Subject: Take-out robot for our 2026 presses

Hello,

We build injection moulding machines and want to sell a take-out robot with them, 300 a year. It reaches into the open mould from above with two arms. One takes the moulding, the other the runner, both in the same dip. Today an operator does this by hand, and the cycle wanders.

The moulding arm carries 3 kg including the customer's suction tool; the runner weighs up to 0.5 kg. We need the 800 mm class, meaning 800 mm of vertical stroke between end stops. The mould's centre lies up to 600 mm below the robot's mounting face, and the moulding up to 850 mm along the machine from the middle of the mounting bolts. Each arm needs 450 mm of travel along the machine, and the arms must close up to 150 mm between centres. Travel out to the conveyor is 1,200 mm. The moulding leaves the mould upright and must be set down flat.

The mould may wait 3 s for the robot, and a whole cycle may take 8 s, in three shifts. After an emergency stop the sideways travel must end within 200 mm, and nothing may drop into the mould, even if the power fails.

It bolts to the fixed platen by four M16 threads, 90 mm apart along the machine and 220 mm across it. Please keep it under 230 kg, under 1,700 mm above the mounting face with the arms up, and under 2,200 mm across the machine while the arms are over the mould. The halls are at 10 to 40 °C, with dust and some oil mist.

We supply 230 V single phase from a 10 A outlet, air at 0.6 MPa, and a Euromap 67 signal connection.

We can pay 12,000 euros per robot, ready to bolt on. How and where you have it made is up to you.

Regards,
Head of purchasing

# The design

**Two hands in one mould**

The part and the runner leave in the same dip, at a spacing that changes with the mould. A jointed arm has one wrist, so it would need a special double tool for each mould. I choose straight slides instead: a fixed traverse beam across the machine, a carriage on it with a cantilevered crosswise beam, and on that two carriages, each with its own vertical arm. That makes five servo axes.

For the arms I weigh telescopic against single-stage. A telescope is lower, but adds a second rail and belt to each arm. The taller of two single-stage arms ends 1,541 mm above the mounting face when fully raised. The limit is 1,700 mm, so single-stage wins. The runner arm gets 850 mm, because its jaws start higher.

**What the beams have to resist**

I estimate the traverse carriage with control box and crosswise beam at 47 kg, the product unit at 20 kg and the runner unit at 18 kg. With 3.5 kg of load, 88 kg moves sideways. With both arms far out, the twist on the traverse beam is about 420 N m: 23 kg at 0.94 m, 19 kg at 0.82 m, and the crosswise beam's own weight.

Twist decides the section. A closed steel tube of 220 x 110 x 6 mm has a torsion constant of about 1.87 x 10⁷ mm⁴. Over the 600 mm between the support's end and the carriage it turns 420,000 x 600 / (80,000 x 1.87 x 10⁷) = 0.17 mrad, or 0.16 mm at the tool. A channel of the same wall would turn some 600 times as far. A large aluminium extrusion would also be closed, but needs a big die and has a third of the stiffness. The price aim settles it: stock tube, sawn, with rail seats milled into its top.

Two size 20 rails stand 160 mm apart. The twist puts 420 / 0.16 / 2 = 1.3 kN on each block, against a rating of 17.8 kN.

The crosswise beam travels, so here weight counts. It is a 6063 extrusion, 140 mm high and 70 mm deep, with two chambers. The product unit at full reach bends it by 225 x 836³ / (3 x 69,000 x 6.4 x 10⁶) = 0.1 mm. Both carriages share its two size 15 rails.

The pedestal is a welded steel post, 180 mm square, with a gusset under the beam's overhang. As the carriage runs out, the moment changes by 865 N x 1.325 m = 1,150 N m. Over the gusset's 215 mm that is about 5 kN at its heel, pushing on a 6 mm wall. A 10 mm diaphragm inside the post carries it into the side walls.

**Pulling five slides**

Out and back may take 2 s each. A 20 mm ball screw, 1.65 m between bearings, whirls near 900 rpm; with 20 mm lead that is 0.3 m/s, and the cycle would take 12 s. A thicker screw with a steeper lead would be quick enough, but costs more than a belt with its idlers. So I take toothed belts. All belts are open and clamped at both ends, and the motor rides on the carriage with two idlers that wrap the belt round its pulley. On the crosswise beam this lets two carriages share one belt, where fixed motors would need two loops side by side.

- Traverse: 400 W, 10:1, 40 teeth. Rated force is 1.27 x 10 x 0.94 / 0.0318 = 375 N; 88 kg at 4 m/s² needs 352 N. Peak is limited to the belt's tension, 800 N. At the motor's top speed, 1.67 m/s, a run into the end would carry 123 J, but the buffers take 90 J at the conveyor's end and 60 J at the press's. So the amplifier's speed limit is set to the motor's rated 3,000 rpm, which is 1 m/s. Then 88 kg carry 44 J, and the drive, still pushing, adds 800 N x 12 mm = 10 J. The conveyor's end takes these 54 J. The press's has 6 J left for the rotor and for errors in the estimated mass, so the moving parts of the first robot are to be weighed.
- Crosswise, two: 200 W, 9:1, 24 teeth, 283 N rated. A 100 mm pull-out in 0.4 s needs 23 kg x 2.5 m/s² = 58 N. The controller keeps both drives together under the belt's 850 N.
- Vertical, two: 400 W, 5:1, 32 teeth, 234 N rated. Lifting 9.1 kg from the mould's centre to the raised height, 725 mm, in 0.7 s needs 9.1 x (9.8 + 5.9) = 143 N. The spring brake holds 1.3 x 5 / 0.0255 = 255 N, nearly three times the loaded arm's weight.

At 850 N in each strand a pulley pulls its shaft with 1,700 N at rest, and 2,550 N at most, when a short strand takes the whole drive force. I buy reducers with taper rollers good for 2,800 N there.

Each arm runs on one size 15 rail with two blocks 114 mm apart. The arms are 6063 extrusions, 45 x 45 mm for the product and 30 x 45 mm for the runner.

**Wrist and jaws**

The moulding needs two attitudes only, so an air cylinder does the work of a sixth servo, and costs less. A 32 mm bore turns the tool plate through 90° by a link on a 28 mm crank. The weakest point is the end of the pull: 415 N x 14 mm = 5.8 N m. A 3 kg load with its centre 150 mm from the pivot needs 4.4 N m at rest, and 3 x 15.7 x 0.15 = 7.1 N m as a quick descent is braked. With the tool upright the cylinder pushes on a 20.6 mm lever and gives 9.9 N m. Laid flat it falls short if the load's centre then lies that far to one side, so such a set-down must be braked at 2 m/s² at most: 5.3 N m.

The runner jaws are shut by a 20 mm cylinder whose cross pin wedges in two slanted slots. Each pad presses with 78 N before friction, and its pointed teeth bite into the sprue.

**Where the electrics live**

A cabinet on the floor would send ten motor and encoder cables, the sensor leads and the air tubes through the long chain. I put amplifiers, controller and valves in a box on the traverse carriage. Then six lines pass the chain: mains, earth, press, pendant, air and the pressure switch's lead. The box adds weight to the carriage, which the traverse drive above already includes. Two narrow chains lead on to the carriages, and one more up each arm.

On a stop, the brakes hold the arms, the wrist's two-coil valve stays where it is, the jaws stay shut and the ejector keeps sucking.

**Making 300 a year**

Plates for carriages and drives are cut or milled from 6061. Most brackets, the trays and the boxes are laser-cut and folded. Only the extrusion dies and one small mould, for the crosswise beam's end cap, are worth their tooling. Rails, blocks, motors, reducers, pulleys, belts, chains and cylinders are bought.

**Putting it together**

The pedestal and the beam are welded and coated first. Then come rails, traverse carriage and drive, and the crosswise beam. Each arm unit is built on the bench and slid on from the crosswise beam's open tip, before the tip stop closes it. Cables follow, then the hood, and last its front panel and the supply cover. For service the front panel comes off and gives access to board and valves; the carriage covers swing aside on their hoses.

**Check against the brief**

- Payload 3 kg: met by drives, brake and, if set down gently, wrist, for a load centre within 150 mm of the pivot. 0.5 kg: met, the jaws' friction holds 2 x 78 x 0.2 = 31 N against 8 N.
- Vertical stroke 800 mm: met, stop to stop; 795 mm of it lies below the home height.
- Depth 600 mm: met; tool centre 670 mm, jaws 672 mm.
- Reach 850 mm: met, 976 mm to the tool face.
- Travel along the machine 450 mm: met, 534 mm each between the stops and about 480 mm between the switches. Closest spacing 150 mm: the bumper allows 120 mm, but the switch that guards it trips at about 145 mm, so this is to be tested, and the dog shortened if need be.
- Travel out 1,200 mm: met, 1,325 mm.
- Upright to flat: met, 90°.
- Mould wait 3 s: 0.7 + 0.4 + 0.2 + 0.4 + 0.7 = 2.4 s calculated; to be tested.
- Cycle 8 s: 2.4 + 1.45 + 1.6 + 1.45 = 6.9 s calculated, 7.2 s with the gentle set-down; to be tested.
- Stop within 200 mm: 1² / (2 x 800 / 88) = 0.055 m calculated, plus the reaction; to be tested. A stop without mains, on the shorted motor, has yet to be worked out.
- Nothing drops: provided for; to be tested, with a power cut too.
- Three shifts: not shown; the life of blocks, belts and chains is to be worked out.
- Mounting, Euromap 67, air: met; holes 90 x 220 mm apart, 50 contacts, cylinders sized at 0.6 MPa. Power: 2,000 W by design; the current is to be tested against the outlet's 10 A.
- Mass 230 kg: the design figure is 180 kg, and a sum over the pieces gives 206 kg. Both pass; the first robot is to be weighed.
- Height 1,700 mm: met, 1,541 mm. Length 2,200 mm: met, 1,976 mm.
- Heat, dust and oil mist: to be tested. The slides are open, and rely on the blocks' wipers.
- Price: not costed. Stock tube, air wrist, shared crosswise belt and folded sheet serve it.

Some weak spots stay open. At full travel the wide chain's loop hangs some 360 mm past the beam's end; the buyer must say if it has room there. The lowered product arm sways after each crosswise move and must settle before it grips; if the mould's spare 0.6 s are too short, it must be stiffened. The raised tool's centre is only 124 mm above the mounting face, so tall mouldings hang below it; we must ask for the tallest. The weld at the gusset's heel needs its stress calculated, then a fatigue test.

design.py (build123d, millimetres) builds the pieces and their assembly, and ends with product, the parts list, where each made piece names the folder of its shop programs. Its other words: bodies: what moves as one, the first standing still; joins: how the copies of a body hold; joints: a tree, each at 0 in the pose drawn; flexible: thin and springy; stops: copies that meet at the end of a range; loops: pins that close a linkage; couples: gears, screws, belts and cables; cables: drawn only; order: each copy with the way it comes from, and how far; show: about six seconds of the product at work; stands: false if it is held, hung or bolted down; mounted: what a wall, door or bench holds; slings: cloth or cord fast to two bodies; part_of: the larger machine; yearly: how many are made in a year; spec: the ratings, loads, sizes and flows of such a product; drives: what moves each axis; tools: tool points with their payload. Part 1 of 6:

FILE: design.py
"""Twin-arm beam take-out robot for injection moulding machines, 800 mm class.

x runs along the crosswise beam toward its root, y along the traverse beam toward the pedestal, z up from the foot.
On the two arm units u counts from the arm's belt face out into the cover, and v up from the crosswise beam's middle.
"""

import math
from collections import namedtuple

from build123d import *


RIGHT, LEFT, BACK, FRONT, UP, DOWN = (1, 0, 0), (-1, 0, 0), (0, 1, 0), (0, -1, 0), (0, 0, 1), (0, 0, -1)
CUT = Mode.SUBTRACT


def grid(xs, ys):
    return [(x, y) for x in xs for y in ys]


def pair(half, middle=0):
    return (middle - half, middle + half)


def row(first, pitch, count):
    return [first + k * pitch for k in range(count)]


def square(side):
    return grid(pair(side / 2), pair(side / 2))


# ---- Standard parts
PITCH = {3: 0.5, 4: 0.7, 5: 0.8, 6: 1, 8: 1.25, 10: 1.5, 12: 1.75, 16: 2}
CLEAR = {3: 3.4, 4: 4.5, 5: 5.5, 6: 6.6, 8: 9, 10: 11, 16: 18}  # ISO 273 medium
COUNTERBORE = {3: 6.5, 4: 8, 5: 10, 6: 11, 8: 15}
CAP_HEAD = {3: (5.5, 2.5), 4: (7, 3), 5: (8.5, 4), 6: (10, 5), 8: (13, 6), 10: (16, 8)}  # ISO 4762: diameter, key
BUTTON_HEAD = {3: (5.7, 1.65, 2), 4: (7.6, 2.2, 2.5), 5: (9.5, 2.75, 3), 6: (10.5, 3.3, 4), 8: (14, 4.4, 5)}  # ISO 7380: diameter, height, key
SCREW_STANDARDS = {"Cap": "ISO4762", "Button": "ISO7380", "Sunk": "ISO10642"}
SUNK_HEAD = 2.24  # ISO 10642: head over thread diameter
LOCK_NUTS = {4: (7, 3.2, 5), 5: (8, 4.7, 6.2)}  # ISO 10511: across flats, height of the thread, height over the insert
THIN_NUTS = {5: (8, 2.7), 8: (13, 4), 16: (24, 8)}  # ISO 4035
CLINCH_HOLE, CLINCH_BODY = {3: 4.2, 4: 5.4}, {3: (6.3, 1.5), 4: (7.9, 2)}  # self-clinching nuts: diameter, height
EARTH_STUD_L, EARTH_WASHER_T, RING_T, RING_SLEEVE, RING_REACH = 10, 0.5, 0.8, 4.9, 18.3  # M4 clinch stud, toothed washer and crimp ring terminal
DOWEL, DOWEL_L, DOWEL_DEPTH = 6, 20, 12
DOWEL_SLOT = 8  # over all: the second dowel of a pair stands in a slot that points at the first
STANDOFF_L, SOCKET_STANDOFF_L, BOARD_STANDOFF_L = 75, 65, 10
STANDOFF_STUD = {3: 4, 4: 8}
LEAD_IN, SPACER_PLAY, PIN_PLAY = 0.5, 0.1, 0.05
EDGE_BREAK = 0.25  # on cut edges that a hand meets
PRESS_GRIP, BEARING_GRIP = 0.02, 0.01  # how much under size the seats of dowels and of outer rings are; the rings also lie against a shoulder
Guide = namedtuple("Guide", "w h waist screw screw_l head sink height gap block_w block_l steel_l along across deep")
GUIDE_15 = Guide(15, 15, 11, 4, 16, 7.5, 5.3, 28, 4.3, 34, 61.4, 39.4, 26, 26, 5)
GUIDE_20 = Guide(20, 17.5, 14.6, 5, 20, 9.5, 8.5, 30, 4.6, 44, 77.5, 50.5, 36, 32, 6)
RAIL_PITCH, RAIL_LEAD_IN, GUIDE_PLAY = 60, 1, 0.05
GUIDE_SEAT = 1  # size 15 rails and their blocks lie in milled seats of that depth, against a shoulder
Bearing = namedtuple("Bearing", "bore outside width ring")
BEARING_6001, BEARING_6800 = Bearing(12, 28, 8, 17.1), Bearing(10, 19, 5, 12.9)
SHOULDER_SCREWS = {10: (8, 13, 16, 7, 5), 12: (10, 16, 18, 9, 6)}  # ISO 7379: thread, its length, head, its height, key
SHIM_T = 1
BUFFER_D, BUFFER_L, BUFFER_STUD = 16, 8, 8
SWITCH_W, SWITCH_L, SWITCH_HOLES = 17, 28, grid([-6], pair(5.25))  # square inductive switch, sensing 8 mm on any metal
SWITCH_GAP = 4  # between a switch and its flag, cam or dog
OVERTRAVEL = 5

# ---- Belt drives: HTD 5M belts, 60 mm servo motors and planetary reducers
BELT_PITCH, BELT_BACK, BELT_LAND, BELT_TOOTH, CORD_D = 5, 1.17, 0.57, 2.06, 0.9
BELT_W, WIDE_BELT_W = 20, 30
FRAME, MOTOR_PILOT, MOTOR_CIRCLE, MOTOR_FLANGE, SHAFT, MOTOR_SHAFT_L = 60, 50, 70, 8, 14, 30
PLUG_H, POWER_PLUG_BACK, ENCODER_PLUG_BACK, ENCODER_L = 12, 52, 12, 24
REDUCER_D, REDUCER_PILOT, REDUCER_PILOT_H, REDUCER_CIRCLE, ADAPTER_L = 70, 52, 5, 62, 27  # taper rollers carry its output: 2800 N at mid-shaft, where a belt pulls 1700 at most
OUTPUT_D, OUTPUT_SHOULDER, OUTPUT_END, KEY_W, KEY_TOP = 16, 8, 36, 5, 10  # the output shaft, from the reducer's face
REDUCER_HOLES, MOTOR_HOLES = square(REDUCER_CIRCLE / math.sqrt(2)), square(MOTOR_CIRCLE / math.sqrt(2))
DRIVE_PLATE_T, DRIVE_FLOOR = 32, 7
HUB_D, PULLEY_FLANGE, BELT_PLAY = 28, 1.5, 1
HUB_L = OUTPUT_END - OUTPUT_SHOULDER + 0.5  # the end washer clamps the pulley against the shaft's shoulder
END_WASHER_D, END_WASHER_T = 22, 3.5
COLLAR_D, COLLAR_SCREW_X, COLLAR_SCREW_Z, COLLAR_SCREW_SEAT = 32, 10.5, 12, 6
IDLER_D, IDLER_BORE = 50, 24  # the belts' high-flex cords may be bent backward round 45
PIN_SUNK, PIN_DRAW = 15, 0.5  # an idler's pin stands in a bored seat, and stops short of its floor so that the head clamps the inner rings
BELT_SQUEEZE = 0.2  # the taut belt's back is pressed flat on an idler
IDLER_OFF = IDLER_D / 2 + BELT_BACK - BELT_SQUEEZE  # from the belt's pitch line to an idler's axis
Drive = namedtuple("Drive", "name watts torque motor_l ratio reducer_l teeth belt_w idlers pulley")  # idlers, pulley: along the belt, and off its pitch line
TRAVERSE_DRIVE = Drive("Traverse", 400, 1.27, 118.5, 10, 74, 40, WIDE_BELT_W, (-36, 36), (0, 78))
CROSS_DRIVE = Drive("Crosswise", 200, 0.64, 99, 9, 113, 24, BELT_W, (-42, 42), (0, 52))
LIFT_DRIVE = Drive("Vertical", 400, 1.27, 155, 5, 74, 32, BELT_W, (-42, 86), (174, 85))
MOTOR_RPM, MOTOR_TOP_RPM, PEAK_FACTOR, GEAR_EFFICIENCY = 3000, 5000, 3, 0.94
# Each belt is tensioned to the most that it is asked to pull, so that no span goes slack. The traverse amplifier's current limit is set to that force,
# and the controller keeps the two crosswise drives, which share their belt, under it together.
# The traverse amplifier's speed limit is set to the motor's rated speed, so that the end buffers can stop a full-speed run.
BELT_TENSION = {TRAVERSE_DRIVE: 800, CROSS_DRIVE: 850, LIFT_DRIVE: 710}
CLAMP_L, CLAMP_GROOVE, CLAMP_GROOVE_DEPTH, CLAMP_SLOT, CLAMP_SCREW_PITCH, CLAMP_PLAY, CLAMP_JACK_DEPTH = 40, 3.2, 2.2, 6, 20, 1, 20
CLAMP_KEY, CLAMP_KEY_H = 3, 2  # a key on each rim of the cover drops into a groove of the base, so that the jack screw draws both
CLAMP_RIM = 1.5  # the cover's rims seat on the base, and its channel squeezes the belt's back by a seventh
Clamp = namedtuple("Clamp", "belt w base cover screw across jack run_out")  # run_out: the wide base's slots go on through their last teeth, and leave no skin
CLAMP, WIDE_CLAMP = Clamp(BELT_W, 43, 5, 8, 4, 33, 4, 0), Clamp(WIDE_BELT_W, 56, 7, 10, 5, 42, 5, 1)


def pulley_radius(drive):
    return drive.teeth * BELT_PITCH / (2 * math.pi)


def strand_angles(drive):
    """The belt's heading from the first idler up to the pulley, and from there down to the second."""
    angles = []
    for side, idler in zip((1, -1), drive.idlers):
        along, up = side * (drive.pulley[0] - idler), side * (drive.pulley[1] - IDLER_OFF)
        angles.append(math.atan2(up, along) + side * math.asin((IDLER_OFF + pulley_radius(drive)) / math.hypot(along, up)))
    return angles[0], angles[1] - 2 * math.pi * (angles[1] > 0)


def idler_length(drive):
    return drive.belt_w + 4


def idler_pin_length(drive):
    return PIN_SUNK + SHIM_T + idler_length(drive)


def belt_offset(drive):
    """From the drive plate's face to the belt's middle."""
    return SHIM_T + idler_length(drive) / 2


def clamp_holes(clamp):
    return grid(pair(CLAMP_SCREW_PITCH / 2), pair(clamp.across / 2))


def clamp_jack_height(clamp):
    return clamp.base + CLAMP_RIM + clamp.cover / 2


def rail_holes(length):
    count = int((length - 30) // RAIL_PITCH) + 1
    return row(-(count - 1) * RAIL_PITCH / 2, RAIL_PITCH, count)


def block_holes(guide, x=0, y=0):
    return grid(pair(guide.along / 2, x), pair(guide.across / 2, y))


# ---- Pedestal
FOOT_W, FOOT_L, FOOT_T, FOOT_WINDOW = 200, 260, 20, 150
FOOT_BOLTS = grid(pair(45), pair(110))  # four M16 into the press's fixed platen
BONDING_SCREW = (82, -108)  # takes the press's bonding strap
POST_W, POST_WALL, POST_R = 180, 6, 12
BEAM_Z, TOP_T, TOP_W, TOP_NEAR, TOP_FAR = 275, 15, 210, -745, 125
POST_H = BEAM_Z - TOP_T - FOOT_T
GUSSET_T, GUSSET_L, GUSSET_H, GUSSET_HEEL, GUSSET_TIP = 10, 645, 215, 60, 64
GUSSET_HOLES = [(385, -106), (425, -106), (440, -106)]
DIAPHRAGM_T, DIAPHRAGM_R, DIAPHRAGM_PLAY = 10, 20, 1  # inside the post, it backs the wall at the gusset's heel; its open corners vent and drain
BEAM_BOLT_X, BEAM_BOLT_Y = 85, [108, *row(-130, -188, 4)]
NUT_BAR_W, NUT_BAR_T, NUT_BAR_END = 20, 10, 15
TOP_EDGE_SCREW = 96

# ---- Traverse beam
BEAM_W, BEAM_H, BEAM_R, BEAM_NEAR, BEAM_FAR = 220, 110, 10, -1600, 165
BEAM_WALL = 6
BEAM_DRAIN_D, BEAM_DRAINS = 8.5, row(-200, -600, 3)  # under the belt; they also hold the beam on the mill's table
BEAM_MID, BEAM_TOP = BEAM_Z + BEAM_H / 2, BEAM_Z + BEAM_H
RAIL_X, RAIL_SEAT, RAIL_SEAT_W, TRAVERSE_RAIL_L = 80, 2, 22, 1755  # the seats are milled below what the straightened section still bows and twists
RAIL_STRIP_W, RAIL_STRIP_T = 15, 6  # inside the beam, a tapped strip backs each seat and takes the rail's screws
RAIL_Y, RAIL_Z = (BEAM_NEAR + BEAM_FAR) / 2, BEAM_TOP - RAIL_SEAT
TRAVERSE_RANGE = (-1325, OVERTRAVEL)
END_PLATE_W, END_PLATE_T, END_PLATE_PLAY = 90, 10, 1  # stands on the beam's floor, flush with its end, and is welded to floor and roof
CAP_W, CAP_WAIST, CAP_R, NEAR_CAP_T, FAR_CAP_T, CAP_EDGE, CAP_SKIN = 226, 238, 12, 30, 20, 5, 8
CAP_SCREWS, CAP_SCREW_SINK = grid(pair(27.5), pair(27.5, -5)), 5
LUG_W, LUG_TOP, LUG_FLOOR, LUG_BUFFERS = 100, 102, 10, grid(pair(27), [82])
END_BUFFER_W, END_BUFFER_H, END_BUFFER_UP = 90, 22, 5  # the pad behind the lug takes 90 J in 10 mm
FAR_LUG_W, FAR_LUG_TOP, FAR_BUFFERS = 120, 80, grid(pair(42), [69])  # under the deck's tail
FAR_BUFFER_W, FAR_BUFFER_H, FAR_BUFFER_L = 26, 20, 25  # the two take 60 J in 12 mm
TRAVERSE_CLAMPS = (-1576, -66)
TRAVERSE_BELT_Z = BEAM_TOP + WIDE_CLAMP.base + BELT_LAND
SHEET_T, PANEL_T, BRACKET_T, MOUNT_T = 2, 1.5, 3, 5
TRAY_W, TRAY_Z, TRAY_LIP, TRAY_BACK, TRAY_NEAR, TRAY_L = 230, 272, 22, 48, -1590, 740
TRAY_SCREWS, TRAY_SCREW_Z = row(TRAY_NEAR + 40, 220, 4), 305
SADDLE_Y, SADDLE_W, SADDLE_OUT, SADDLE_Z = (-380, 40), 40, 90, 256
TIE_W, TIE_T, TIE_SPAN, TIE_H = 4.8, 1.3, (15, 74), 12.5  # a cable tie through each saddle relieves the supply cables
FLAG_W, FLAG_H, FLAG_Z, FLAG_SCREW_Z, SWITCH_X = 40, 60, 350, 360, 128
HOME_SWITCH_AT, ZONE_SWITCH_AT = (SWITCH_X, -40), (SWITCH_X, 20)  # the first looks in at the flags, the second out at the zone cam
SWITCH_LEAD_Y = (HOME_SWITCH_AT[1] + ZONE_SWITCH_AT[1]) / 2
ZONE_CAM_Y, ZONE_CAM_STEP, ZONE_CAM_SCREWS = (-1330, -580), 26, row(-1300, 230, 4)  # it is seen while the arms are outside the press
FLAG_Y = [HOME_SWITCH_AT[1] + y for y in (0, TRAVERSE_RANGE[0] + OVERTRAVEL)]
SIDE_SCREW_PITCH = 24
SIDE_SCREWS = grid(TRAY_SCREWS + [y for at in SADDLE_Y for y in pair(SIDE_SCREW_PITCH / 2, at)], [TRAY_SCREW_Z])
SIDE_SCREWS += grid([y for at in FLAG_Y for y in pair(SIDE_SCREW_PITCH / 2, at)], [FLAG_SCREW_Z])
STOP_BLOCK_W, STOP_BLOCK_L, STOP_BLOCK_H, STOP_BLOCK_SCREWS, STOP_BLOCK_DOWEL = 24, 44, 24, (-15, -35), -25  # under the deck, from the face that strikes
STOP_BLOCKS = [(x, BEAM_FAR - FAR_BUFFER_L - OVERTRAVEL) for x, _ in FAR_BUFFERS]
BEAM_EARTH = (105, 345)  # on the beam's back

# ---- Supply station behind the far cap, measured from the traverse beam's axis
SUPPLY_Y = BEAM_FAR + FAR_CAP_T + MOUNT_T
SUPPLY_OUTLINE = [(106, -55), (106, 50), (-110, 50), (-110, 115), (-352, 115), (-352, -10), (-380, -10), (-380, -52), (-215, -52), (-215, -96), (-85, -170), (-62, -170), (-62, -55)]
SUPPLY_BOX_W, SUPPLY_BOX_H, SUPPLY_BOX_AT = 230, 164, (-230, 32)
SUPPLY_POSTS, GROMMET_HOLE, GROMMET_DEPTH = [(-102, 70), (102, 70), (102, -74)], 16, 11
GROMMET_Z, PLATE_EARTH, COVER_EARTH = row(-60, 22, 4), (-166, 106), (88, 60)
GUARD_L, GUARD_H, GUARD_D, GUARD_AT = 245, 42, 35, (-257, -31)
GUARD_SCREWS = grid((-110, 18), [0])
Socket = namedtuple("Socket", "length width holes cutout behind at")  # cutout: for the insert, which stands behind the flange
SOCKET_D, SOCKET_FLANGE = 32, 3
PENDANT_SOCKET = Socket(84, 28, grid(pair(37), [0]), (56, 20), 24.5, (-183, GUARD_AT[1]))  # in the guard, beside the runner arm's way
PRESS_SOCKET = Socket(102, 56, grid(pair(46), pair(21)), (74, 48), 14, (-281, -6))  # Euromap 67: bulkhead housing of size 32 A with two 25-pole inserts
MAINS_INLET = Socket(44, 28, grid(pair(17), [0]), (22, 20), 14, (-295, 40))  # it and the press's socket face the back, where their plugs have room
SOCKET_PANEL, SOCKET_POSTS = (-340, -224, -47, 56), grid((-334, -230), (-42, 46))
DUCT_L, DUCT_W, DUCT_AT = 176, 20, (-209, 8)
STRIP_AT, FILTER_AT, BREAKER_AT, REGULATOR_AT = (-148, 42), (-280, 84), (-197, 58), (72, 0)

# ---- Traverse carriage and control box
BOX_LEFT, BOX_RIGHT, BOX_FRONT, BOX_BACK, BOX_BOTTOM, BOX_TOP, BOX_R = -105, 240, -255, 85, 405, 657, 10
BOX_W, BOX_X, HOOD_L, BOX_Y = BOX_RIGHT - BOX_LEFT, (BOX_LEFT + BOX_RIGHT) / 2, BOX_BACK - BOX_FRONT - 2 * PANEL_T, (BOX_FRONT + BOX_BACK) / 2
DECK_Z, DECK_T = RAIL_Z + GUIDE_20.height, 15
DECK_TOP = DECK_Z + DECK_T
TRAVERSE_BLOCKS = grid(pair(RAIL_X), (-140, 102))
TRAVERSE_DRIVE_Y, TONGUE_W, WING_W, WING_H, WING_SCREW = -160, 100, 146, 20, 65
TRAVERSE_PLATE_X = belt_offset(TRAVERSE_DRIVE)
DECK_WINDOW = [(-30, 65), (TRAVERSE_PLATE_X + 2, 65), (TRAVERSE_PLATE_X + 2, TONGUE_W / 2 + 7), (TRAVERSE_PLATE_X + DRIVE_PLATE_T + 3, TONGUE_W / 2 + 7)]  # half of it: for the idlers, and for the tongue
HOOD_TAB, HOOD_TAB_Z, PANEL_SCREW_X, FRONT_SCREW_Z, REAR_SCREW_Z = 22, (436, 628), BOX_W / 2 - 13, (608,), (450, 608)
HOOD_SCREW_Y, FRONT_SCREW_X, DECK_EDGE_Z = (-85, 50), (-148, PANEL_SCREW_X), DECK_Z + DECK_T / 2
BOX_WINDOW = (68, 212, BOX_BOTTOM, 500)
EDGE_TRIM, EDGE_TRIM_LIP, EDGE_TRIM_GRIP = 1.5, 4, 0.15
STRIKER_W, STRIKER_D, STRIKER_T, STRIKER_SCREWS = 80, 20, 8, pair(25)  # backs the front panel where the end buffer meets it
STRIKER_Y = BOX_FRONT + PANEL_T + STRIKER_D / 2
DECK_EARTH, HOOD_EARTH, FRONT_EARTH, REAR_EARTH = (14, -243), (-38, -200), (-27, 634), (-72, 610)
FAN_W, FAN_T, FAN_PITCH, FAN_AT, FAN_FILTER_T = 80, 15, 71.5, (-38, 497), 8  # on the rear panel, it blows filtered air under the amplifiers
VENT_L, VENT_W, VENT_Z = 60, 5, row(596, 11, 5)  # the air leaves over them, at the back and on the right
REAR_VENT_X, SIDE_VENT_Y = row(10, 75, 3), (-42, 30)
GAUGE_L, GAUGE_H, GAUGE_ANGLE, GAUGE_NOSE, GAUGE_TAB, GAUGE_AT = 160, 144, 20, 10, 11.5, (-250, 405)
GAUGE_TAB_END, GAUGE_WINDOW, GAUGE_WINDOWS = 126, 40, grid((47, 114), (68, 114))
GAUGE_SCREWS, GAUGE_MOUNTS = grid((10, GAUGE_L / 2), (6.5, GAUGE_H - 6.5)), grid((60, 120), (45,)) + [(70, 110)]
GAUGE_PORT = (112, 112)
GAUGE_NOSE_SCREW_X, GAUGE_NOSE_SCREWS, TAPPING_D, TAPPING_L, TAPPING_PILOT = -6.5, pair(64, GAUGE_H / 2), 2.9, 6.5, 2.3
RAMP_X, RAMP_W, RAMP_FOOT_W, RAMP_SCREWS = 150, 130, 58, grid((162, 196), [-225])
RAMP_PATH = [(-212, DECK_TOP), (-268, DECK_TOP), (-372, 521), (-480, 521)]  # its underside
RACK_Y, RACK_LEFT, RACK_RIGHT, RACK_FOOT, RACK_H = -82, -100, 234, 40, BOX_TOP - PANEL_T - DECK_TOP  # the electrics
RACK_SCREWS = grid((-75, 45, 185), [RACK_Y + 30])
RACK_HEAD, RACK_HEAD_X, ROOF_SCREWS = 34, (-60, 225), grid((-30, 80, 190), [RACK_Y - 24])  # its head is screwed to the hood's roof, so that it is held at both ends
RACK_WINDOWS = [(*span, 17, 42) for span in ((-94, -6), (150, 215))]
Module = namedtuple("Module", "w h d")
SERVO_AMP, CONTROLLER, SAFETY_RELAY, POWER_SUPPLY = Module(40, 150, 125), Module(40, 150, 100), Module(45, 100, 100), Module(97, 90, 30)
CONTACTOR, BREAKER, RESISTOR, MAINS_FILTER, TERMINAL_STRIP = Module(45, 70, 62), Module(36, 80, 72), Module(30, 80, 20), Module(50, 70, 35), Module(40, 60, 30)
VALVE_BLOCK, EJECTOR, REGULATOR, JUNCTION_BOX = Module(56, 64, 58), Module(40, 44, 28), Module(34, 42, 42), Module(36, 84, 66)
EARTH_BAR, EARTH_BAR_AT = Module(12, 60, 14), (-47, 205)
MODULE_TAB, MODULE_FOOT, AMP_PLUG_OUT = 10, 3.5, 16
AMP_PLUGS = [(8, -20), (-8, 5), (8, 45), (-8, 60), (-8, 25)]  # motor, encoder, mains, bus, safe torque off and brake supply
CONTROLLER_PLUGS = (36, 38, 22)  # the hoods of its signal plugs hang under its front end: width, height, depth
AMP_X, CONTROLLER_X, RELAY_X, AMP_Z = row(212, -50, 5), -32.5, -77, 128
POWER_SUPPLY_X, CONTACTOR_X, SWITCHGEAR_Z = 68, (196, 146), 156
BOARD_L, BOARD_W, BOARD_T, BOARD_AT = 100, 80, 1.6, (-47, 150)
BOARD_HOLES = grid(pair(BOARD_L / 2 - 4), pair(BOARD_W / 2 - 4))
BOARD_SOCKETS = {
    **{name: (x, -32) for name, x in zip(("wrist", "product home", "gripper", "runner home", "traverse home", "limits"), row(-32, 13, 6))},
    **{name: (x, 32) for name, x in zip(("valves", "vacuum switch", "fan", "controller", "supply"), (-30, -13, 0, 15, 32))},
}
VALVES_AT, EJECTOR_AT, RESISTOR_AT = (-68, -205), (-68, -121), (-78, 15)

# ---- Crosswise beam, measured from its rail seats and its middle
CROSS_Y, CROSS_Z, CROSS_H, CROSS_D, CROSS_TIP, CROSS_ROOT = 130, 526, 140, 70, -1155, 108
CROSS_LIP, CROSS_STEP, CROSS_WALL, CROSS_FACE, CROSS_PAD, CROSS_PAD_V = 18, 62, 4, 5, 13, 46
CROSS_RAIL_V, CROSS_RAIL_L, CROSS_RAIL_X = 62, 1060, -618
CROSS_RAIL_FLOAT = 0.5  # the upper rail lies against its shoulder; the lower has this play, and is tightened as the carriages are run along
CROSS_FLOOR_SCREWS = grid(row(-1115, 240, 4), [50])
CROSS_BACK = CROSS_Y + CROSS_D
ROOT_LEFT, ROOT_WALL, ROOT_SCREW_X = -100, 20, row(-76, 80, 3)
ROOT_BOLTS, ROOT_DOWELS = grid((-40, 48), (150, 180)), grid((-82, 90), [172])
DECK_TAIL = CROSS_BACK + ROOT_WALL
CROSS_CAP_OUTLINE = [(0, -76), (0, 70), (-44, 69, 18), (-81, -74.5, 26)]
CROSS_CAP_PROUD, CROSS_CAP_WALL, CROSS_CAP_LIP, CROSS_CAP_EDGE, DRAFT = 5, 3, 12, 4.5, 1
CROSS_CAP_INNER_EDGE, WELL_HALF, WELL_WALL, WELL_ROOT, WELL_FLOOR_R = 2, 5, 2, 1.5, 0.5  # its inside corners are all rounded
CROSS_TRAY_X, CROSS_TRAY_W, CROSS_TRAY_Z = (-1050, -110), 146, 453
CROSS_TRAY_SCREWS = row(-1010, 215, 5)
CROSS_CLAMPS, CROSS_BELT_V = (-1042, -152), 92
ANCHOR_T, ANCHOR_SCREWS, ANCHOR_DOWELS = 8, (-2, 26), (-16, 40)  # the dowels take the belt's pull
CROSS_BELT_Y = CROSS_BACK - CLAMP.base - BELT_LAND
JACK_AT, JACK_T, JACK_H, JACK_D, JACK_SCREWS = 38, 12, 36, 17, pair(11)
STOP_W, STOP_V, STOP_D, STOP_STEP, STOP_BUFFER, STOP_SCREWS = 30, (-32, 34), 40, (11, 25), (3, 32), grid(pair(8), [-20])  # step, buffer: height, and out from the beam
STOP_SWITCH = STOP_STEP[0] + 1 + SWITCH_L / 2
DOG_L, DOG_W, DOG_H, DOG_SCREWS = 50, 12, 37, (16, 30)
DOG_V = STOP_SWITCH + SWITCH_L / 2 + SWITCH_GAP
JUNCTION_AT, JUNCTION_HOLE_Y, LEAD_HOLE, LEAD_HOLE_V = (-378, 149), 153, 10, -38

# ---- Carriages
PLATE_T, PLATE_IN, PLATE_OUT, PLATE_LOW, PLATE_SHOULDER, PLATE_HIGH = 12, -54, 128, -82, 209, 264
PLATE_BACK = CROSS_Y - GUIDE_15.height + GUIDE_SEAT
PLATE_FRONT = PLATE_BACK - PLATE_T
CROSS_BLOCKS = [(-15, -CROSS_RAIL_V), (48, -CROSS_RAIL_V), (-15, CROSS_RAIL_V), (95, CROSS_RAIL_V)]
LIFT_BLOCKS = (0, 114)
BLOCK_SCREW_SINK, EDGE_SCREWS = 5.5, (-46, 7, 182)
LIFT_BELT_U = CLAMP.base + BELT_LAND
LIFT_PULLEY = (LIFT_BELT_U + LIFT_DRIVE.pulley[1], LIFT_DRIVE.pulley[0])
LIFT_PLATE_OUTLINE = [(17, -56, 6), (45, -56, 8), (45, 66, 20), (96, 124, 12), (124, 128, 5), (124, 218, 5), (17, 218, 8)]
LIFT_PLATE_SCREWS, LIFT_PLATE_DOWELS, LIFT_PLATE_SINK = [(31, -18), (31, 40), (31, 202), (70, 124)], [(31, 170), (31, 10)], 11
HOSE_PORT, HOSE_PORT_D = (102, 100), 24
SHELF_U, SHELF_W, SHELF_L, SHELF_SCREW, SHELF_WINDOW = -8, 108, 148, 38, (-36, 36, 84, 124)
SHELF_Z = CROSS_Z + CROSS_BELT_V + belt_offset(CROSS_DRIVE)
SHELF_MID = SHELF_Z + DRIVE_PLATE_T / 2
SHELF_TAIL_SCREWS, SHELF_TOP_SCREWS = (120, 138), grid(pair(25), [134])
SHELF_SWITCH_Y, SHELF_DOG_DROP = 106, 11  # a switch on the runner's shelf sees a dog on the product's as the carriages close
SHELF_SWITCH_UP = SWITCH_L / 2 + SWITCH_GAP + SHEET_T - SHELF_DOG_DROP  # its middle, over the shelf's underside
COVER_IN, COVER_KNEE, COVER_TOE, COVER_DEPTH = 13, 30, 75, 74
COVER_SCREWS, COVER_SLOT = [(38, 252), (44, -70), (114, 34)], (92, 116, 46, 96)
STAY_V, STAY_H, STAY_SCREWS = 114, 32, (6, 20)
HANGER_U, HANGER_W, HANGER_L, HANGER_SCREWS, HANGER_SWITCH = 22, 44, 74, (-13, 1), 9
BUMPER_D, BUMPER_L, BUMPER_V = 12, 50, 152
GANTRY_PATH = [(0, 31), (0, -18), (-70, -18), (-120, 47), (-284, 47)]  # the product chain's bracket: its underside from the shelf's outer face
GANTRY_Y, GANTRY_W, GANTRY_LIP = 217, 60, 28
GANTRY_HOLES = (-88, 33), (-200, 12)  # for cable ties: in the slanted lip, and in the floor

# ---- Vertical arms
ARM_D, ARM_WALL, ARM_BELT_WALL, ARM_RAIL_WALL, ARM_CAP_T = 45, 3, 6, 8, 4
ARM_Y = PLATE_FRONT + GUIDE_SEAT - GUIDE_15.height - ARM_D / 2
LIFT_PLATE_T = PLATE_FRONT - ARM_Y - belt_offset(LIFT_DRIVE)
ARM_SPINE = ARM_D / 2 - ARM_RAIL_WALL / 2
Arm = namedtuple("Arm", "name hand face w bottom top stroke clamps port_d port_z chain_z chain_top screw screws")  # screws: in its front, from its middle and its lower end
PRODUCT = Arm("Product", -1, -538, 45, 345, 1521, 800, (420, 1490), 36, 1188, 1235, 1342, 6, [(0, 28)])
RUNNER = Arm("Runner", 1, -296, 30, 405, 1528, 850, (428, 1503), 20, 1165, 1240, 1355, 3, grid(pair(5.5), [12]))
RAIL_STOP_L, RAIL_STOP_W = 12, 28
FIN_SCREWS, FIN_HOLES, PLUG_L, PLUG_PLAY = (-20, -70), grid([-8], row(-6, -9, 4)), 36, 0.4
# Two cone-point screws in the rail wall bear on the upper flanks of their seats in a hand's plug, and so draw its flange tight against the arm's end
LOCK_SCREWS, LOCK_SCREW_L, LOCK_TIP, LOCK_SEAT, LOCK_DRAW = grid([-22], (8, 28)), 10, 1.5, 6.6, 0.3
PRODUCT_OUT, RUNNER_IN = -420, 30
CLOSING = RUNNER.face - PRODUCT.face + 2 * PLATE_IN - BUMPER_L
STOP_X = (PRODUCT.face - PLATE_OUT + PRODUCT_OUT - BUFFER_L - STOP_W / 2, RUNNER.face + PLATE_OUT + RUNNER_IN + BUFFER_L + STOP_W / 2)


def lift_rail_ends(arm):
    """Where the arm's two stops stand."""
    return (CROSS_Z + LIFT_BLOCKS[0] - GUIDE_15.block_l / 2 - OVERTRAVEL, CROSS_Z + LIFT_BLOCKS[1] + GUIDE_15.block_l / 2 + arm.stroke - OVERTRAVEL)


def lift_rail_length(arm):
    low, high = lift_rail_ends(arm)
    return int(high - low)


def arm_cap_screws(arm):
    return grid(pair(9, -arm.w / 2), [ARM_SPINE])


# ---- Wrist, measured from its pivot
WRIST_AT, ROD_X, CRANK, LINK_L, LINK_W, LINK_T = (-532, ARM_Y, 135), 9, 28, 46, 12, 10
CRANK_ANGLE = -26  # gives the rod its longer lever, 20 mm, with the tool upright, where the load's weight pulls it off its stops


def wrist_pins(flip):
    """The crank's pin and the rod's, and the lever that the rod has in metres."""
    x, y = CRANK * math.cos(math.radians(CRANK_ANGLE + flip)), CRANK * math.sin(math.radians(CRANK_ANGLE + flip))
    rise = math.sqrt(LINK_L**2 - (x - ROD_X) ** 2)
    return (x, y), (ROD_X, y + rise), (x + y * (x - ROD_X) / rise) / 1000


CRANK_PIN, ROD_PIN, _ = wrist_pins(0)
CLEVIS_LEFT, CLEVIS_RIGHT, CLEVIS_TOP, CLEVIS_W, CLEVIS_GAP, CLEVIS_BOSS = -9, 22, 87, 60, 40, 12
CLEVIS_WAIST, CLEVIS_ROOF, CLEVIS_SLOT = -5, 33.5, LINK_T + 0.6  # over the gap's roof the clevis is bored as a guide for the rod's fork
Cylinder_size = namedtuple("Cylinder_size", "bore rod w d length stroke head")  # head: from its nose to its bore
WRIST_CYLINDER, GRIP_CYLINDER = Cylinder_size(32, 12, 40, 62, 113, 45, 34), Cylinder_size(20, 8, 30, 26, 111, 10, 20)
AIR_MPA = 0.6  # at the regulator
NOSE_SCREWS, NOSE_SCREW_SINK, TAIL_SCREWS, WRIST_FLANGE_T = grid(pair(7), pair(15)), 6.5, pair(8, -2), 10
FORK_D, FORK_ABOVE, FORK_BELOW, FORK_PIN_L, FORK_STUD, JOINT_PLAY = 20, 15, 7, 18, 8, 0.2
FLIP_W, TOOL_T, TOOL_FACE, TOOL_BOTTOM, TOOL_TOP, TOOL_LIP = 37.8, 8, -24, -47, 26, 41
FLIP_BACK, FLIP_TOP, FLIP_SCALLOP, WRIST_BUFFER_D, WRIST_STOP_STUD = 30.5, 14, (22, -27, 6), 10, 14
TOOL_HOLES, TOOL_SCREWS, TOOL_FACE_SCREW, TOOL_LIP_SCREW = grid(pair(22), (-30, 10)), pair(12), -22, 8
WRIST_STOPS, CLEVIS_EAR, FLIP_SLOT_FLOOR, FORK_SLOT_TOP = (21, 35), (CLEVIS_W + CLEVIS_GAP) / 4, -8, LINK_W / 2 + 1
HOSE_COVER_D, HOSE_COVER_W, HOSE_COVER_WALL, HOSE_COVER_SCREWS = 19, 40, 2, grid(pair(15), [56])
WRIST_PORTS, VACUUM_AT, CONNECTOR_Z, TOOL_SOCKET_AT, HOSE_WAY_X = ((6.5, 84), (0, 30)), (9, -7.5), 86, (37, 44), 29
ELBOW_D, ELBOW_OUT, ELBOW_L, PISTON_L, ROD_STUD_L = 8, 10, 14, 12, 8
WRIST_LIFT = 4  # of the piston from its stroke's end, with the tool upright
GROOVES, GROOVE_SECTION, GROOVE_SWITCH_L, GROOVE_SCREW = pair(18), [(2.4, 0), (2.4, 1), (3.4, 1), (3.4, 5)], 25, -8  # T-slots for the switches: half the width, and the depth
WRIST_SWITCH_Z = [WRIST_CYLINDER.head + WRIST_LIFT + PISTON_L / 2 + wrist_pins(flip)[1][1] - ROD_PIN[1] for flip in (0, 90)]

# ---- Runner gripper, measured from the middle between its jaw pivots
HOLDER_W, HOLDER_H, HOLDER_OFF, HOLDER_WAY, HOLDER_WAY_X = 54, 35, 6, 13, -11
GRIP_AT = (RUNNER.face - RUNNER.w / 2 + HOLDER_OFF, ARM_Y, 203)
GRIP_NOSE, GRIP_STUD, GRIP_STUD_L = 16, 16, 27  # the cylinder's threads; turned on its stud and locked by a nut, the jaws face the runner
HOLDER_THREAD = 20  # the stud alone bears the sprue's sideways pull; its drilled hole runs out into the hoses' way
JAW_FRAME_W, JAW_FRAME_D, JAW_FRAME_LOW, JAW_FRAME_TOP, JAW_SLOT_TOP = 33, 30, -6, 47, 31
JAW_PIVOT, JAW_PIN, LEVER_T, YOKE_T, JAW_SWING = 10, 4, 6, 8, 20
JAW_DRIVE = 14  # the drive pin's height with the jaws shut: it wedges in the levers' slanted slots, and each jaw presses with 78 N
JAW_SLANT = math.degrees(math.atan2(JAW_DRIVE, JAW_PIVOT))
GRIP_STROKE = JAW_DRIVE - JAW_PIVOT * math.tan(math.radians(JAW_SLANT - JAW_SWING))
YOKE_W, YOKE_LOW, YOKE_TOP = 9, -5, 16
JAW_SLOT_W = YOKE_T + 2 * LEVER_T + 2 * JOINT_PLAY
PAD_W, PAD_H, PAD_T, PAD_TOP, PAD_SCREWS, PAD_SINK, JAW_GAP = 35, 42, 8, -9, (-19.5, -40.5), 4.5, 0.2
TOOTH_PITCH, TOOTH_H = 3.5, 1.5  # V-grooves both ways leave pointed teeth that bite into the sprue
GRIP_PORTS = ((-6, 65), (6, 25))
GRIP_SWITCH_Z, GRIP_SWITCH_SLOT = 48, 8  # it is slid until it sees only empty jaws: a sprue holds the piston off by half its diameter

# ---- Cable chains: the corners of each centre line from its fixed end, in the chain's plane
Chain = namedtuple("Chain", "w h pitch screw path inner")  # inner: the moving end is screwed on from inside the loop
CHAIN_WALL, CHAIN_PAD = 1.5, 4
CHAIN_BOLT_L = {4: 12, 5: 16}
WIDE_CHAIN_AT = (RAMP_X + RAMP_W / 2, -900, TRAY_Z + SHEET_T + 31)
WIDE_CHAIN = Chain(120, 62, 67, 5, [(0, 0), (-395, 0, 105), (-395, 205, 98), (80, 258, 3000), (390, 250, 1000), (490, 250)], True)
CHAIN_W, CHAIN_H, CHAIN_PITCH = 40, 24, 30
CROSS_CHAIN_Z = CROSS_TRAY_Z + SHEET_T + CHAIN_H / 2
PRODUCT_CHAIN_AT, RUNNER_CHAIN_AT = (-1000, 246, CROSS_CHAIN_Z), (-520, 320, CROSS_CHAIN_Z)  # the runner's chain has room to sway behind the product arm's motor
PRODUCT_CHAIN_RISE = SHELF_Z + GANTRY_PATH[-1][1] + BRACKET_T + CHAIN_H / 2 - CROSS_CHAIN_Z
RUNNER_CHAIN_RISE = SHELF_Z + DRIVE_PLATE_T + BRACKET_T + CHAIN_H / 2 - CROSS_CHAIN_Z
PRODUCT_CHAIN = Chain(CHAIN_W, CHAIN_H, CHAIN_PITCH, 4, [(0, 0), (-212, 0, 62), (-212, 128, 75), (105, PRODUCT_CHAIN_RISE, 80), (160, PRODUCT_CHAIN_RISE)], True)
RUNNER_CHAIN = Chain(CHAIN_W, CHAIN_H, CHAIN_PITCH, 4, [(0, 0), (-165, 0, 100), (-165, RUNNER_CHAIN_RISE, 100), (195, RUNNER_CHAIN_RISE)], True)
LIFT_CHAIN_U, LIFT_CHAIN_Y, LIFT_CHAIN_Z = PLATE_OUT - CHAIN_H / 2, -12, CROSS_Z + STAY_V


def lift_chain(arm):
    """Seen with the arm to the right of the fixed end. The long run leans in a little under its own weight."""
    span, top = LIFT_CHAIN_U + arm.w - CHAIN_H / 2, arm.chain_top - LIFT_CHAIN_Z
    return Chain(CHAIN_W, CHAIN_H, CHAIN_PITCH, 4, [(0, 0), (0, top - 250, 2000), (14, top, span / 2 - 9), (span, top, span / 2 - 9), (span, arm.chain_z - LIFT_CHAIN_Z)], False)


def chain_holes(chain):
    """The two screws of an end link: from the chain's end, and across."""
    return grid([chain.pitch / 2], pair(chain.w / 4))


# ---- Features. Each works on the part that is being built.
def seat(origin, up=UP, along=None):
    return Location(Plane(origin, x_dir=along, z_dir=up))


def turn_points(before, corner, after, radius):
    """Where an arc of that radius leaves the first leg, its middle, and where it joins the second."""
    a, b = (before - corner).normalized(), (after - corner).normalized()
    half = math.radians(a.get_angle(b)) / 2
    reach = radius / math.tan(half)
    return corner + a * reach, corner + (a + b).normalized() * (radius / math.sin(half) - radius), corner + b * reach


def centre_line(corners, closed=False):
    """Lines through the corners (x, y), with an arc at each (x, y, radius)."""
    points = [Vector(c[0], c[1]) for c in corners]
    turns = [turn_points(points[k - 1], p, points[(k + 1) % len(points)], c[2]) if c[2:] and c[2] else (p, None, p) for k, (p, c) in enumerate(zip(points, corners))]
    edges = []
    for k, (start, middle, end) in enumerate(turns):
        if middle is not None:
            edges.append(Edge.make_three_point_arc(start, middle, end))
        following = turns[(k + 1) % len(turns)][0]
        if (closed or k + 1 < len(turns)) and (following - end).length > 1e-4:
            edges.append(Edge.make_line(end, following))
    return Wire(edges)


def outline(corners, *windows):
    with BuildSketch(mode=Mode.PRIVATE) as sketch:
        add(Face(centre_line(corners, True)))
        for window in windows:
            add(Face(centre_line(window, True)), mode=CUT)
    return sketch.sketch_local


def oblong(x0, x1, y0, y1, radius=0):
    return [(x0, y0, radius), (x1, y0, radius), (x1, y1, radius), (x0, y1, radius)]


def centred(length, width, radius=0, at=(0, 0)):
    return oblong(*pair(length / 2, at[0]), *pair(width / 2, at[1]), radius)


def slab(corners, start, end, plane=Plane.XY, windows=(), mode=Mode.ADD):
    """An outline on a plane, extruded from start to end along the plane's normal."""
    extrude(plane.offset(start) * outline(corners, *windows), end - start, dir=plane.z_dir, mode=mode)


def rods(points, d, length, way=UP, mode=Mode.ADD):
    with Locations(*[seat(p, way) for p in points]):
        Cylinder(d / 2, length, align=(Align.CENTER, Align.CENTER, Align.MIN), mode=mode)


def barrel(d, start, end, mode=Mode.ADD):
    rods([(0, 0, start)], d, end - start, UP, mode)


def on(z, points):
    return [(x, y, z) for x, y in points]


def holes(points, d, depth, way=DOWN):
    rods(points, d, depth, way, CUT)


def screw_holes(points, size, depth, way=DOWN, sink=0):
    holes(points, CLEAR[size], depth, way)
    if sink:
        holes(points, COUNTERBORE[size], sink, way)


def countersinks(points, d, way=DOWN, depth=None):
    with Locations(*[seat(p, way) for p in points]):
        depth = depth or d / 2 - 1
        Cone(d / 2, d / 2 - depth, depth, align=(Align.CENTER, Align.CENTER, Align.MIN), mode=CUT)


def tapped(points, size, depth, way=DOWN):
    """Blind threads, drilled three pitches deeper."""
    holes(points, size, depth, way)
    holes(points, round(size - PITCH[size] + 0.01, 1), depth + 3 * PITCH[size], way)


def seats(points, d, depth, way=DOWN):
    """Reamed or bored holes with a lead-in."""
    holes(points, d, depth, way)
    countersinks(points, d + 2 * LEAD_IN, way, 2 * LEAD_IN)


def slots(points, length, width, start, end, plane=Plane.XY):
    """Slots along the plane's x, length over all."""
    with BuildSketch(plane.offset(start), mode=Mode.PRIVATE) as sketch:
        with Locations(*points):
            SlotOverall(length, width)
    extrude(sketch.sketch, end - start, dir=plane.z_dir, mode=CUT)


def dowel_seats(points, z=0):
    """In an underside at z: a reamed seat locates the piece on one dowel, and a slot clocks it on the other, however their distance scatters."""
    first, second = map(Vector, on(z, points))
    seats([first], DOWEL, DOWEL_DEPTH, UP)
    with BuildSketch(Plane(second, x_dir=first - second, z_dir=UP), mode=Mode.PRIVATE) as slot:
        SlotOverall(DOWEL_SLOT, DOWEL + PIN_PLAY)
    extrude(slot.sketch, DOWEL_DEPTH, dir=UP, mode=CUT)
    chamfer(edges(Select.LAST).group_by(Axis.Z)[0], LEAD_IN)


def folded(path, t, radius=None):
    """The section of bent sheet that lies left of the path."""
    radius, points = radius or t, [Vector(*p) for p in path]
    normals = [Vector(-(b - a).Y, (b - a).X).normalized() for a, b in zip(points, points[1:])]
    near, far = [], []
    for k, p in enumerate(points):
        a, b = normals[max(k - 1, 0)], normals[min(k, len(normals) - 1)]
        q, turn = p + (a + b) * (t / (1 + a.dot(b))), a.cross(b).Z
        near.append((p.X, p.Y, 0 if abs(turn) < 1e-6 else radius + t * (turn > 0)))
        far.append((q.X, q.Y, 0 if abs(turn) < 1e-6 else radius + t * (turn < 0)))
    return near + far[::-1]


def flange(a, b, height, t, plane=Plane.XY):
    """Folds a flange up from the edge a to b of sheet that lies on the plane, left of that edge. It stands 2 t further out."""
    a, b = plane.from_local_coords(a), plane.from_local_coords(b)
    along = (b - a).normalized()
    section = Plane(a, x_dir=along.cross(plane.z_dir), z_dir=-along)
    slab(folded([(-t, 0), (2 * t, 0), (2 * t, height)], t), -(b - a).length, 0, section)


def break_edges(t):
    """Chamfers the outline and the windows of sheet on both its sides, as brushing leaves them."""
    chamfer([edge for edge in edges() if not edge.is_closed and abs(edge.length - t) > 0.01], EDGE_BREAK)


def inset(corners, by):
    """The corners of a convex outline, drawn anticlockwise, moved in."""
    points = [Vector(c[0], c[1]) for c in corners]
    normals = [Vector(-(b - a).Y, (b - a).X).normalized() for a, b in zip(points, points[1:] + points[:1])]
    moved = [p + (normals[k - 1] + normals[k]) * (by / (1 + normals[k - 1].dot(normals[k]))) for k, p in enumerate(points)]
    return [(p.X, p.Y) for p in moved]


def handed(hand, points):
    return [(hand * p[0], *p[1:]) for p in points]


def shifted(points, by):
    return [(x + by[0], y + by[1]) for x, y in points]


def module_holes(module, at=(0, 0)):
    return grid([at[0]], pair((module.h + MODULE_TAB) / 2, at[1]))


def lying_holes(module, at):
    return shifted([(y, x) for x, y in module_holes(module)], at)


def pin_seats(points, t=DRIVE_PLATE_T):
    """In a drive plate that lies on z = 0: for each idler's shoulder screw a bored seat, and a thread behind it."""
    seats(on(t, points), BEARING_6001.bore, PIN_SUNK + PIN_DRAW)
    holes(on(t, points), SHOULDER_SCREWS[BEARING_6001.bore][0], t)


def reducer_room(at, hand):
    """Round the reducer's body, and open to the outer edge."""
    (x, y), r = at, REDUCER_D / 2 + 0.5
    return handed(hand, [(x - r, y - r, r), (x + 2 * r, y - r), (x + 2 * r, y + r), (x - r, y + r, r)])


def reducer_seat(at, t=DRIVE_PLATE_T, hand=0):
    """In a drive plate that lies on z = 0: the pocket for the reducer's body, the bore for its pilot and four countersunk holes."""
    if hand:
        slab(reducer_room(at, hand), 0, t - DRIVE_FLOOR, mode=CUT)
    else:
        holes([(*at, 0)], REDUCER_D + 1, t - DRIVE_FLOOR, UP)
    seats([(*at, t - DRIVE_FLOOR)], REDUCER_PILOT, DRIVE_FLOOR, UP)
    screw_holes(on(t, shifted(REDUCER_HOLES, at)), 5, DRIVE_FLOOR)
    countersinks(on(t, shifted(REDUCER_HOLES, at)), SUNK_HEAD * 5)


# ---- Pedestal and traverse beam
def make_foot():
    with BuildPart() as foot:
        slab(centred(FOOT_W, FOOT_L, 5), 0, FOOT_T, windows=[centred(FOOT_WINDOW, FOOT_WINDOW, 20)])
        screw_holes(on(FOOT_T, FOOT_BOLTS), 16, FOOT_T)
        holes([(*BONDING_SCREW, FOOT_T)], 10, FOOT_T)
    return foot.part


def make_post():
    with BuildPart() as post:
        slab(centred(POST_W, POST_W, POST_R), 0, POST_H, windows=[centred(POST_W - 2 * POST_WALL, POST_W - 2 * POST_WALL, POST_R - POST_WALL)])
    return post.part


def make_post_diaphragm():
    """Lies against the post's front wall, and carries the gusset's thrust into the side walls."""
    side = POST_W - 2 * POST_WALL - DIAPHRAGM_PLAY
    with BuildPart() as diaphragm:
        slab(centred(side, side, DIAPHRAGM_R, (0, -DIAPHRAGM_PLAY / 2)), 0, DIAPHRAGM_T)
    return diaphragm.part


def make_gusset():
    with BuildPart() as gusset:
        slab([(0, 0), (0, -GUSSET_H), (GUSSET_HEEL, -GUSSET_H, 30), (GUSSET_L, -GUSSET_TIP, 25), (GUSSET_L, 0)], 0, GUSSET_T)
        holes(on(GUSSET_T, GUSSET_HOLES), 4, GUSSET_T)
    return gusset.part


def make_top_plate():
    with BuildPart() as plate:
        slab(oblong(*pair(TOP_W / 2), TOP_NEAR, TOP_FAR, 3), 0, TOP_T, windows=[centred(FOOT_WINDOW, FOOT_WINDOW, 20)])
        screw_holes(on(TOP_T, grid(pair(BEAM_BOLT_X), BEAM_BOLT_Y)), 10, TOP_T)
        tapped([(-TOP_W / 2, TOP_EDGE_SCREW, TOP_T / 2)], 6, 14, RIGHT)
    return plate.part

def make_traverse_beam():
    with BuildPart() as beam:
        inside = centred(BEAM_W - 2 * BEAM_WALL, BEAM_H - 2 * BEAM_WALL, BEAM_R - BEAM_WALL)
        slab(centred(BEAM_W, BEAM_H, BEAM_R), -BEAM_FAR, -BEAM_NEAR, Plane.XZ, [inside])
        top, side = BEAM_H / 2, BEAM_W / 2
        for hand in (-1, 1):  # rail seats, each with a shoulder on its inner side
            shoulder = RAIL_X - GUIDE_20.w / 2
            slab(handed(hand, oblong(shoulder, shoulder + RAIL_SEAT_W, BEAM_NEAR, BEAM_FAR)), top - RAIL_SEAT, top, mode=CUT)
        screw_holes(on(top, grid(pair(RAIL_X), [RAIL_Y + y for y in rail_holes(TRAVERSE_RAIL_L)])), 5, BEAM_WALL)
        holes([(x, y + at, top) for y, x in clamp_holes(WIDE_CLAMP) for at in TRAVERSE_CLAMPS], 5, BEAM_WALL)
        screw_holes(on(-top, grid(pair(BEAM_BOLT_X), BEAM_BOLT_Y)), 10, BEAM_WALL, UP)
        holes([(side, y, z - BEAM_MID) for y, z in SIDE_SCREWS + grid(ZONE_CAM_SCREWS, [FLAG_SCREW_Z])], 5, BEAM_WALL, LEFT)
        holes([(side, BEAM_EARTH[0], BEAM_EARTH[1] - BEAM_MID)], 4, BEAM_WALL, LEFT)
        holes(on(top, grid([0], BEAM_DRAINS)), BEAM_DRAIN_D, BEAM_H)
    return beam.part


def make_end_plate():
    with BuildPart() as plate:
        slab(centred(END_PLATE_W, BEAM_H - 2 * BEAM_WALL - END_PLATE_PLAY, 0, (0, -END_PLATE_PLAY / 2)), 0, END_PLATE_T)
        holes(on(END_PLATE_T, CAP_SCREWS), 8, END_PLATE_T)
    return plate.part


def make_nut_bar():
    with BuildPart() as bar:
        slab(oblong(*pair(NUT_BAR_W / 2), min(BEAM_BOLT_Y) - NUT_BAR_END, max(BEAM_BOLT_Y) + NUT_BAR_END), 0, NUT_BAR_T)
        holes(on(NUT_BAR_T, grid([0], BEAM_BOLT_Y)), 10, NUT_BAR_T)
    return bar.part


def make_rail_strip():
    with BuildPart() as strip:
        slab(centred(RAIL_STRIP_W, TRAVERSE_RAIL_L), 0, RAIL_STRIP_T)
        holes(on(RAIL_STRIP_T, grid([0], rail_holes(TRAVERSE_RAIL_L))), GUIDE_20.screw, RAIL_STRIP_T)
    return strip.part


def end_cap(t, lug_w, lug_top):
    """The body of either end cap: rounded corners, a lug for the buffers, a rounded face, and pockets behind."""
    half = [(CAP_W / 2, -BEAM_H / 2, CAP_R), (CAP_WAIST / 2, 0, 60), (CAP_W / 2, BEAM_H / 2, CAP_R)]
    half += [(lug_w / 2 + 4, BEAM_H / 2, 7), (lug_w / 2, lug_top, 9)]
    with BuildPart(mode=Mode.PRIVATE) as cap:
        slab(half + handed(-1, half[::-1]), 0, t)
        fillet(cap.edges().group_by(Axis.Z)[-1], CAP_EDGE)
        for x in pair(72):
            slab(centred(56, 80, 10, (x, 0)), 0, t - CAP_SKIN, mode=CUT)
        screw_holes(on(t, CAP_SCREWS), 8, t)
    return cap.part


def make_near_cap():
    with BuildPart() as cap:
        add(end_cap(NEAR_CAP_T, LUG_W, LUG_TOP))
        holes(on(NEAR_CAP_T, CAP_SCREWS), COUNTERBORE[8] + 1, CAP_SCREW_SINK)
        holes(on(NEAR_CAP_T, LUG_BUFFERS), 14, NEAR_CAP_T - LUG_FLOOR)
        screw_holes(on(NEAR_CAP_T, LUG_BUFFERS), 6, NEAR_CAP_T)
        screw_holes([(0, BEAM_H / 2 + clamp_jack_height(WIDE_CLAMP), NEAR_CAP_T)], WIDE_CLAMP.jack, NEAR_CAP_T, sink=NEAR_CAP_T - LUG_FLOOR)
    return cap.part


def make_far_cap():
    with BuildPart() as cap:
        add(end_cap(FAR_CAP_T, FAR_LUG_W, FAR_LUG_TOP))
        screw_holes(on(FAR_CAP_T, FAR_BUFFERS), 6, FAR_CAP_T, sink=FAR_CAP_T - LUG_FLOOR)
    return cap.part


def make_chain_tray(brushed=True):
    with BuildPart() as tray:
        slab(folded([(0, TRAY_BACK), (0, 0), (TRAY_W, 0), (TRAY_W, TRAY_LIP)], SHEET_T), -TRAY_L, 0, Plane.XZ)
        screw_holes([(0, y - TRAY_NEAR, TRAY_SCREW_Z - TRAY_Z) for y in TRAY_SCREWS], 5, SHEET_T, RIGHT)
        x, y, _ = WIDE_CHAIN_AT
        screw_holes([(x - BEAM_W / 2 + across, y - TRAY_NEAR - along, 0) for along, across in chain_holes(WIDE_CHAIN)], 5, SHEET_T, UP)
        if brushed:
            break_edges(SHEET_T)
    return tray.part


def make_cable_saddle():
    with BuildPart() as saddle:
        height = TRAY_SCREW_Z - SADDLE_Z
        slab(folded([(0, height + 10), (0, 0), (SADDLE_OUT, 0), (SADDLE_OUT, 25)], SHEET_T), *pair(SADDLE_W / 2), Plane.XZ)
        screw_holes([(0, y, height) for y in pair(SIDE_SCREW_PITCH / 2)], 5, SHEET_T, RIGHT)
        for x in (TIE_SPAN[0] - TIE_T / 2, TIE_SPAN[1] + TIE_T / 2):  # for its cable tie
            slab(centred(3, TIE_W + 3, 1, (x, 0)), 0, SHEET_T, mode=CUT)
    return saddle.part


def make_home_flag():
    with BuildPart() as flag:
        slab(oblong(*pair(FLAG_W / 2), 0, FLAG_H, 3), 0, SHEET_T)
        screw_holes(on(SHEET_T, grid(pair(SIDE_SCREW_PITCH / 2), [FLAG_SCREW_Z - FLAG_Z])), 5, SHEET_T)
    return flag.part


def make_zone_cam(brushed=True):
    """From the beam's side, at the flags' lower edge."""
    out = SWITCH_X + SWITCH_L / 2 + SWITCH_GAP - BEAM_W / 2
    with BuildPart() as cam:
        slab(folded([(out, FLAG_H), (out, ZONE_CAM_STEP), (0, ZONE_CAM_STEP), (0, 0)], PANEL_T), -ZONE_CAM_Y[1], -ZONE_CAM_Y[0], Plane.XZ)
        screw_holes([(0, y, FLAG_SCREW_Z - FLAG_Z) for y in ZONE_CAM_SCREWS], 5, PANEL_T, RIGHT)
        if brushed:
            break_edges(PANEL_T)
    return cam.part


def make_stop_block():
    with BuildPart() as block:
        slab(oblong(*pair(STOP_BLOCK_W / 2), -STOP_BLOCK_L, 0, 2), -STOP_BLOCK_H, 0)
        tapped(on(0, grid([0], STOP_BLOCK_SCREWS)), 6, 13)
        seats([(0, STOP_BLOCK_DOWEL, 0)], DOWEL, DOWEL_DEPTH)
    return block.part


# ---- Supply station
def socket_cutout(socket, t):
    slab(centred(*socket.cutout, 2, socket.at), 0, t, mode=CUT)


def make_supply_plate():
    with BuildPart() as plate:
        slab([(x, y, 3) for x, y in SUPPLY_OUTLINE], 0, MOUNT_T)
        screw_holes(on(MOUNT_T, CAP_SCREWS), 8, MOUNT_T)
        socket_cutout(PENDANT_SOCKET, MOUNT_T)
        threads = shifted(SUPPLY_POSTS, SUPPLY_BOX_AT) + SOCKET_POSTS + shifted(GUARD_SCREWS, GUARD_AT) + shifted(PENDANT_SOCKET.holes, PENDANT_SOCKET.at)
        threads += module_holes(TERMINAL_STRIP, STRIP_AT) + lying_holes(MAINS_FILTER, FILTER_AT) + module_holes(BREAKER, BREAKER_AT) + lying_holes(REGULATOR, REGULATOR_AT)
        holes(on(MOUNT_T, threads + grid(pair(DUCT_L / 2 - 15, DUCT_AT[0]), [DUCT_AT[1]]) + [PLATE_EARTH]), 4, MOUNT_T)
    return plate.part


def make_socket_panel():
    """Stands on posts of its own, so that the wiring stays where it is when the cover comes off."""
    with BuildPart() as panel:
        slab(oblong(*SOCKET_PANEL, 3), 0, BRACKET_T)
        screw_holes(on(BRACKET_T, SOCKET_POSTS), 4, BRACKET_T)
        for socket in (PRESS_SOCKET, MAINS_INLET):
            socket_cutout(socket, BRACKET_T)
            holes(on(BRACKET_T, shifted(socket.holes, socket.at)), 4, BRACKET_T)
    return panel.part


def make_supply_cover(brushed=True):
    """Its grommets sit in slots that open toward the plate, so that it lifts off the cables."""
    with BuildPart() as cover:
        base = inset(centred(SUPPLY_BOX_W, SUPPLY_BOX_H), 2 * PANEL_T)
        slab(base, 0, PANEL_T)
        for a, b in zip(base, base[1:] + base[:1]):
            flange(a, b, STANDOFF_L + PANEL_T - 0.5, PANEL_T)
        screw_holes(on(PANEL_T, SUPPLY_POSTS), 4, PANEL_T)
        holes([(*COVER_EARTH, PANEL_T)], 4, PANEL_T)
        for size, (x, y) in (*[((s.length, s.width + 1), s.at) for s in (PRESS_SOCKET, MAINS_INLET)], ((BREAKER.w - 4, 22), BREAKER_AT)):  # for the sockets and the breaker's lever
            slab(centred(*size, 2, (x - SUPPLY_BOX_AT[0], y - SUPPLY_BOX_AT[1])), 0, PANEL_T, mode=CUT)
        wall = Plane((SUPPLY_BOX_W / 2, 0, STANDOFF_L + PANEL_T), x_dir=UP, z_dir=LEFT)
        slots(grid([0], GROMMET_Z), 2 * GROMMET_DEPTH + GROMMET_HOLE, GROMMET_HOLE, 0, PANEL_T, wall)
        if brushed:
            break_edges(PANEL_T)
    return cover.part


def make_socket_guard(brushed=True):
    (x, y), (low, high) = GUARD_AT, pair(GUARD_H / 2, GUARD_AT[1])
    with BuildPart() as guard:
        slab(folded([(low, GUARD_D), (low, 0), (high, 0), (high, GUARD_D)], PANEL_T), *pair(GUARD_L / 2, x), Plane.YZ)
        socket_cutout(PENDANT_SOCKET, PANEL_T)
        posts = [p for p in SOCKET_POSTS if p[1] < y]  # their studs stand through the plate
        screw_holes(on(PANEL_T, shifted(GUARD_SCREWS, GUARD_AT) + shifted(PENDANT_SOCKET.holes, PENDANT_SOCKET.at) + posts), 4, PANEL_T)
        if brushed:
            break_edges(PANEL_T)
    return guard.part
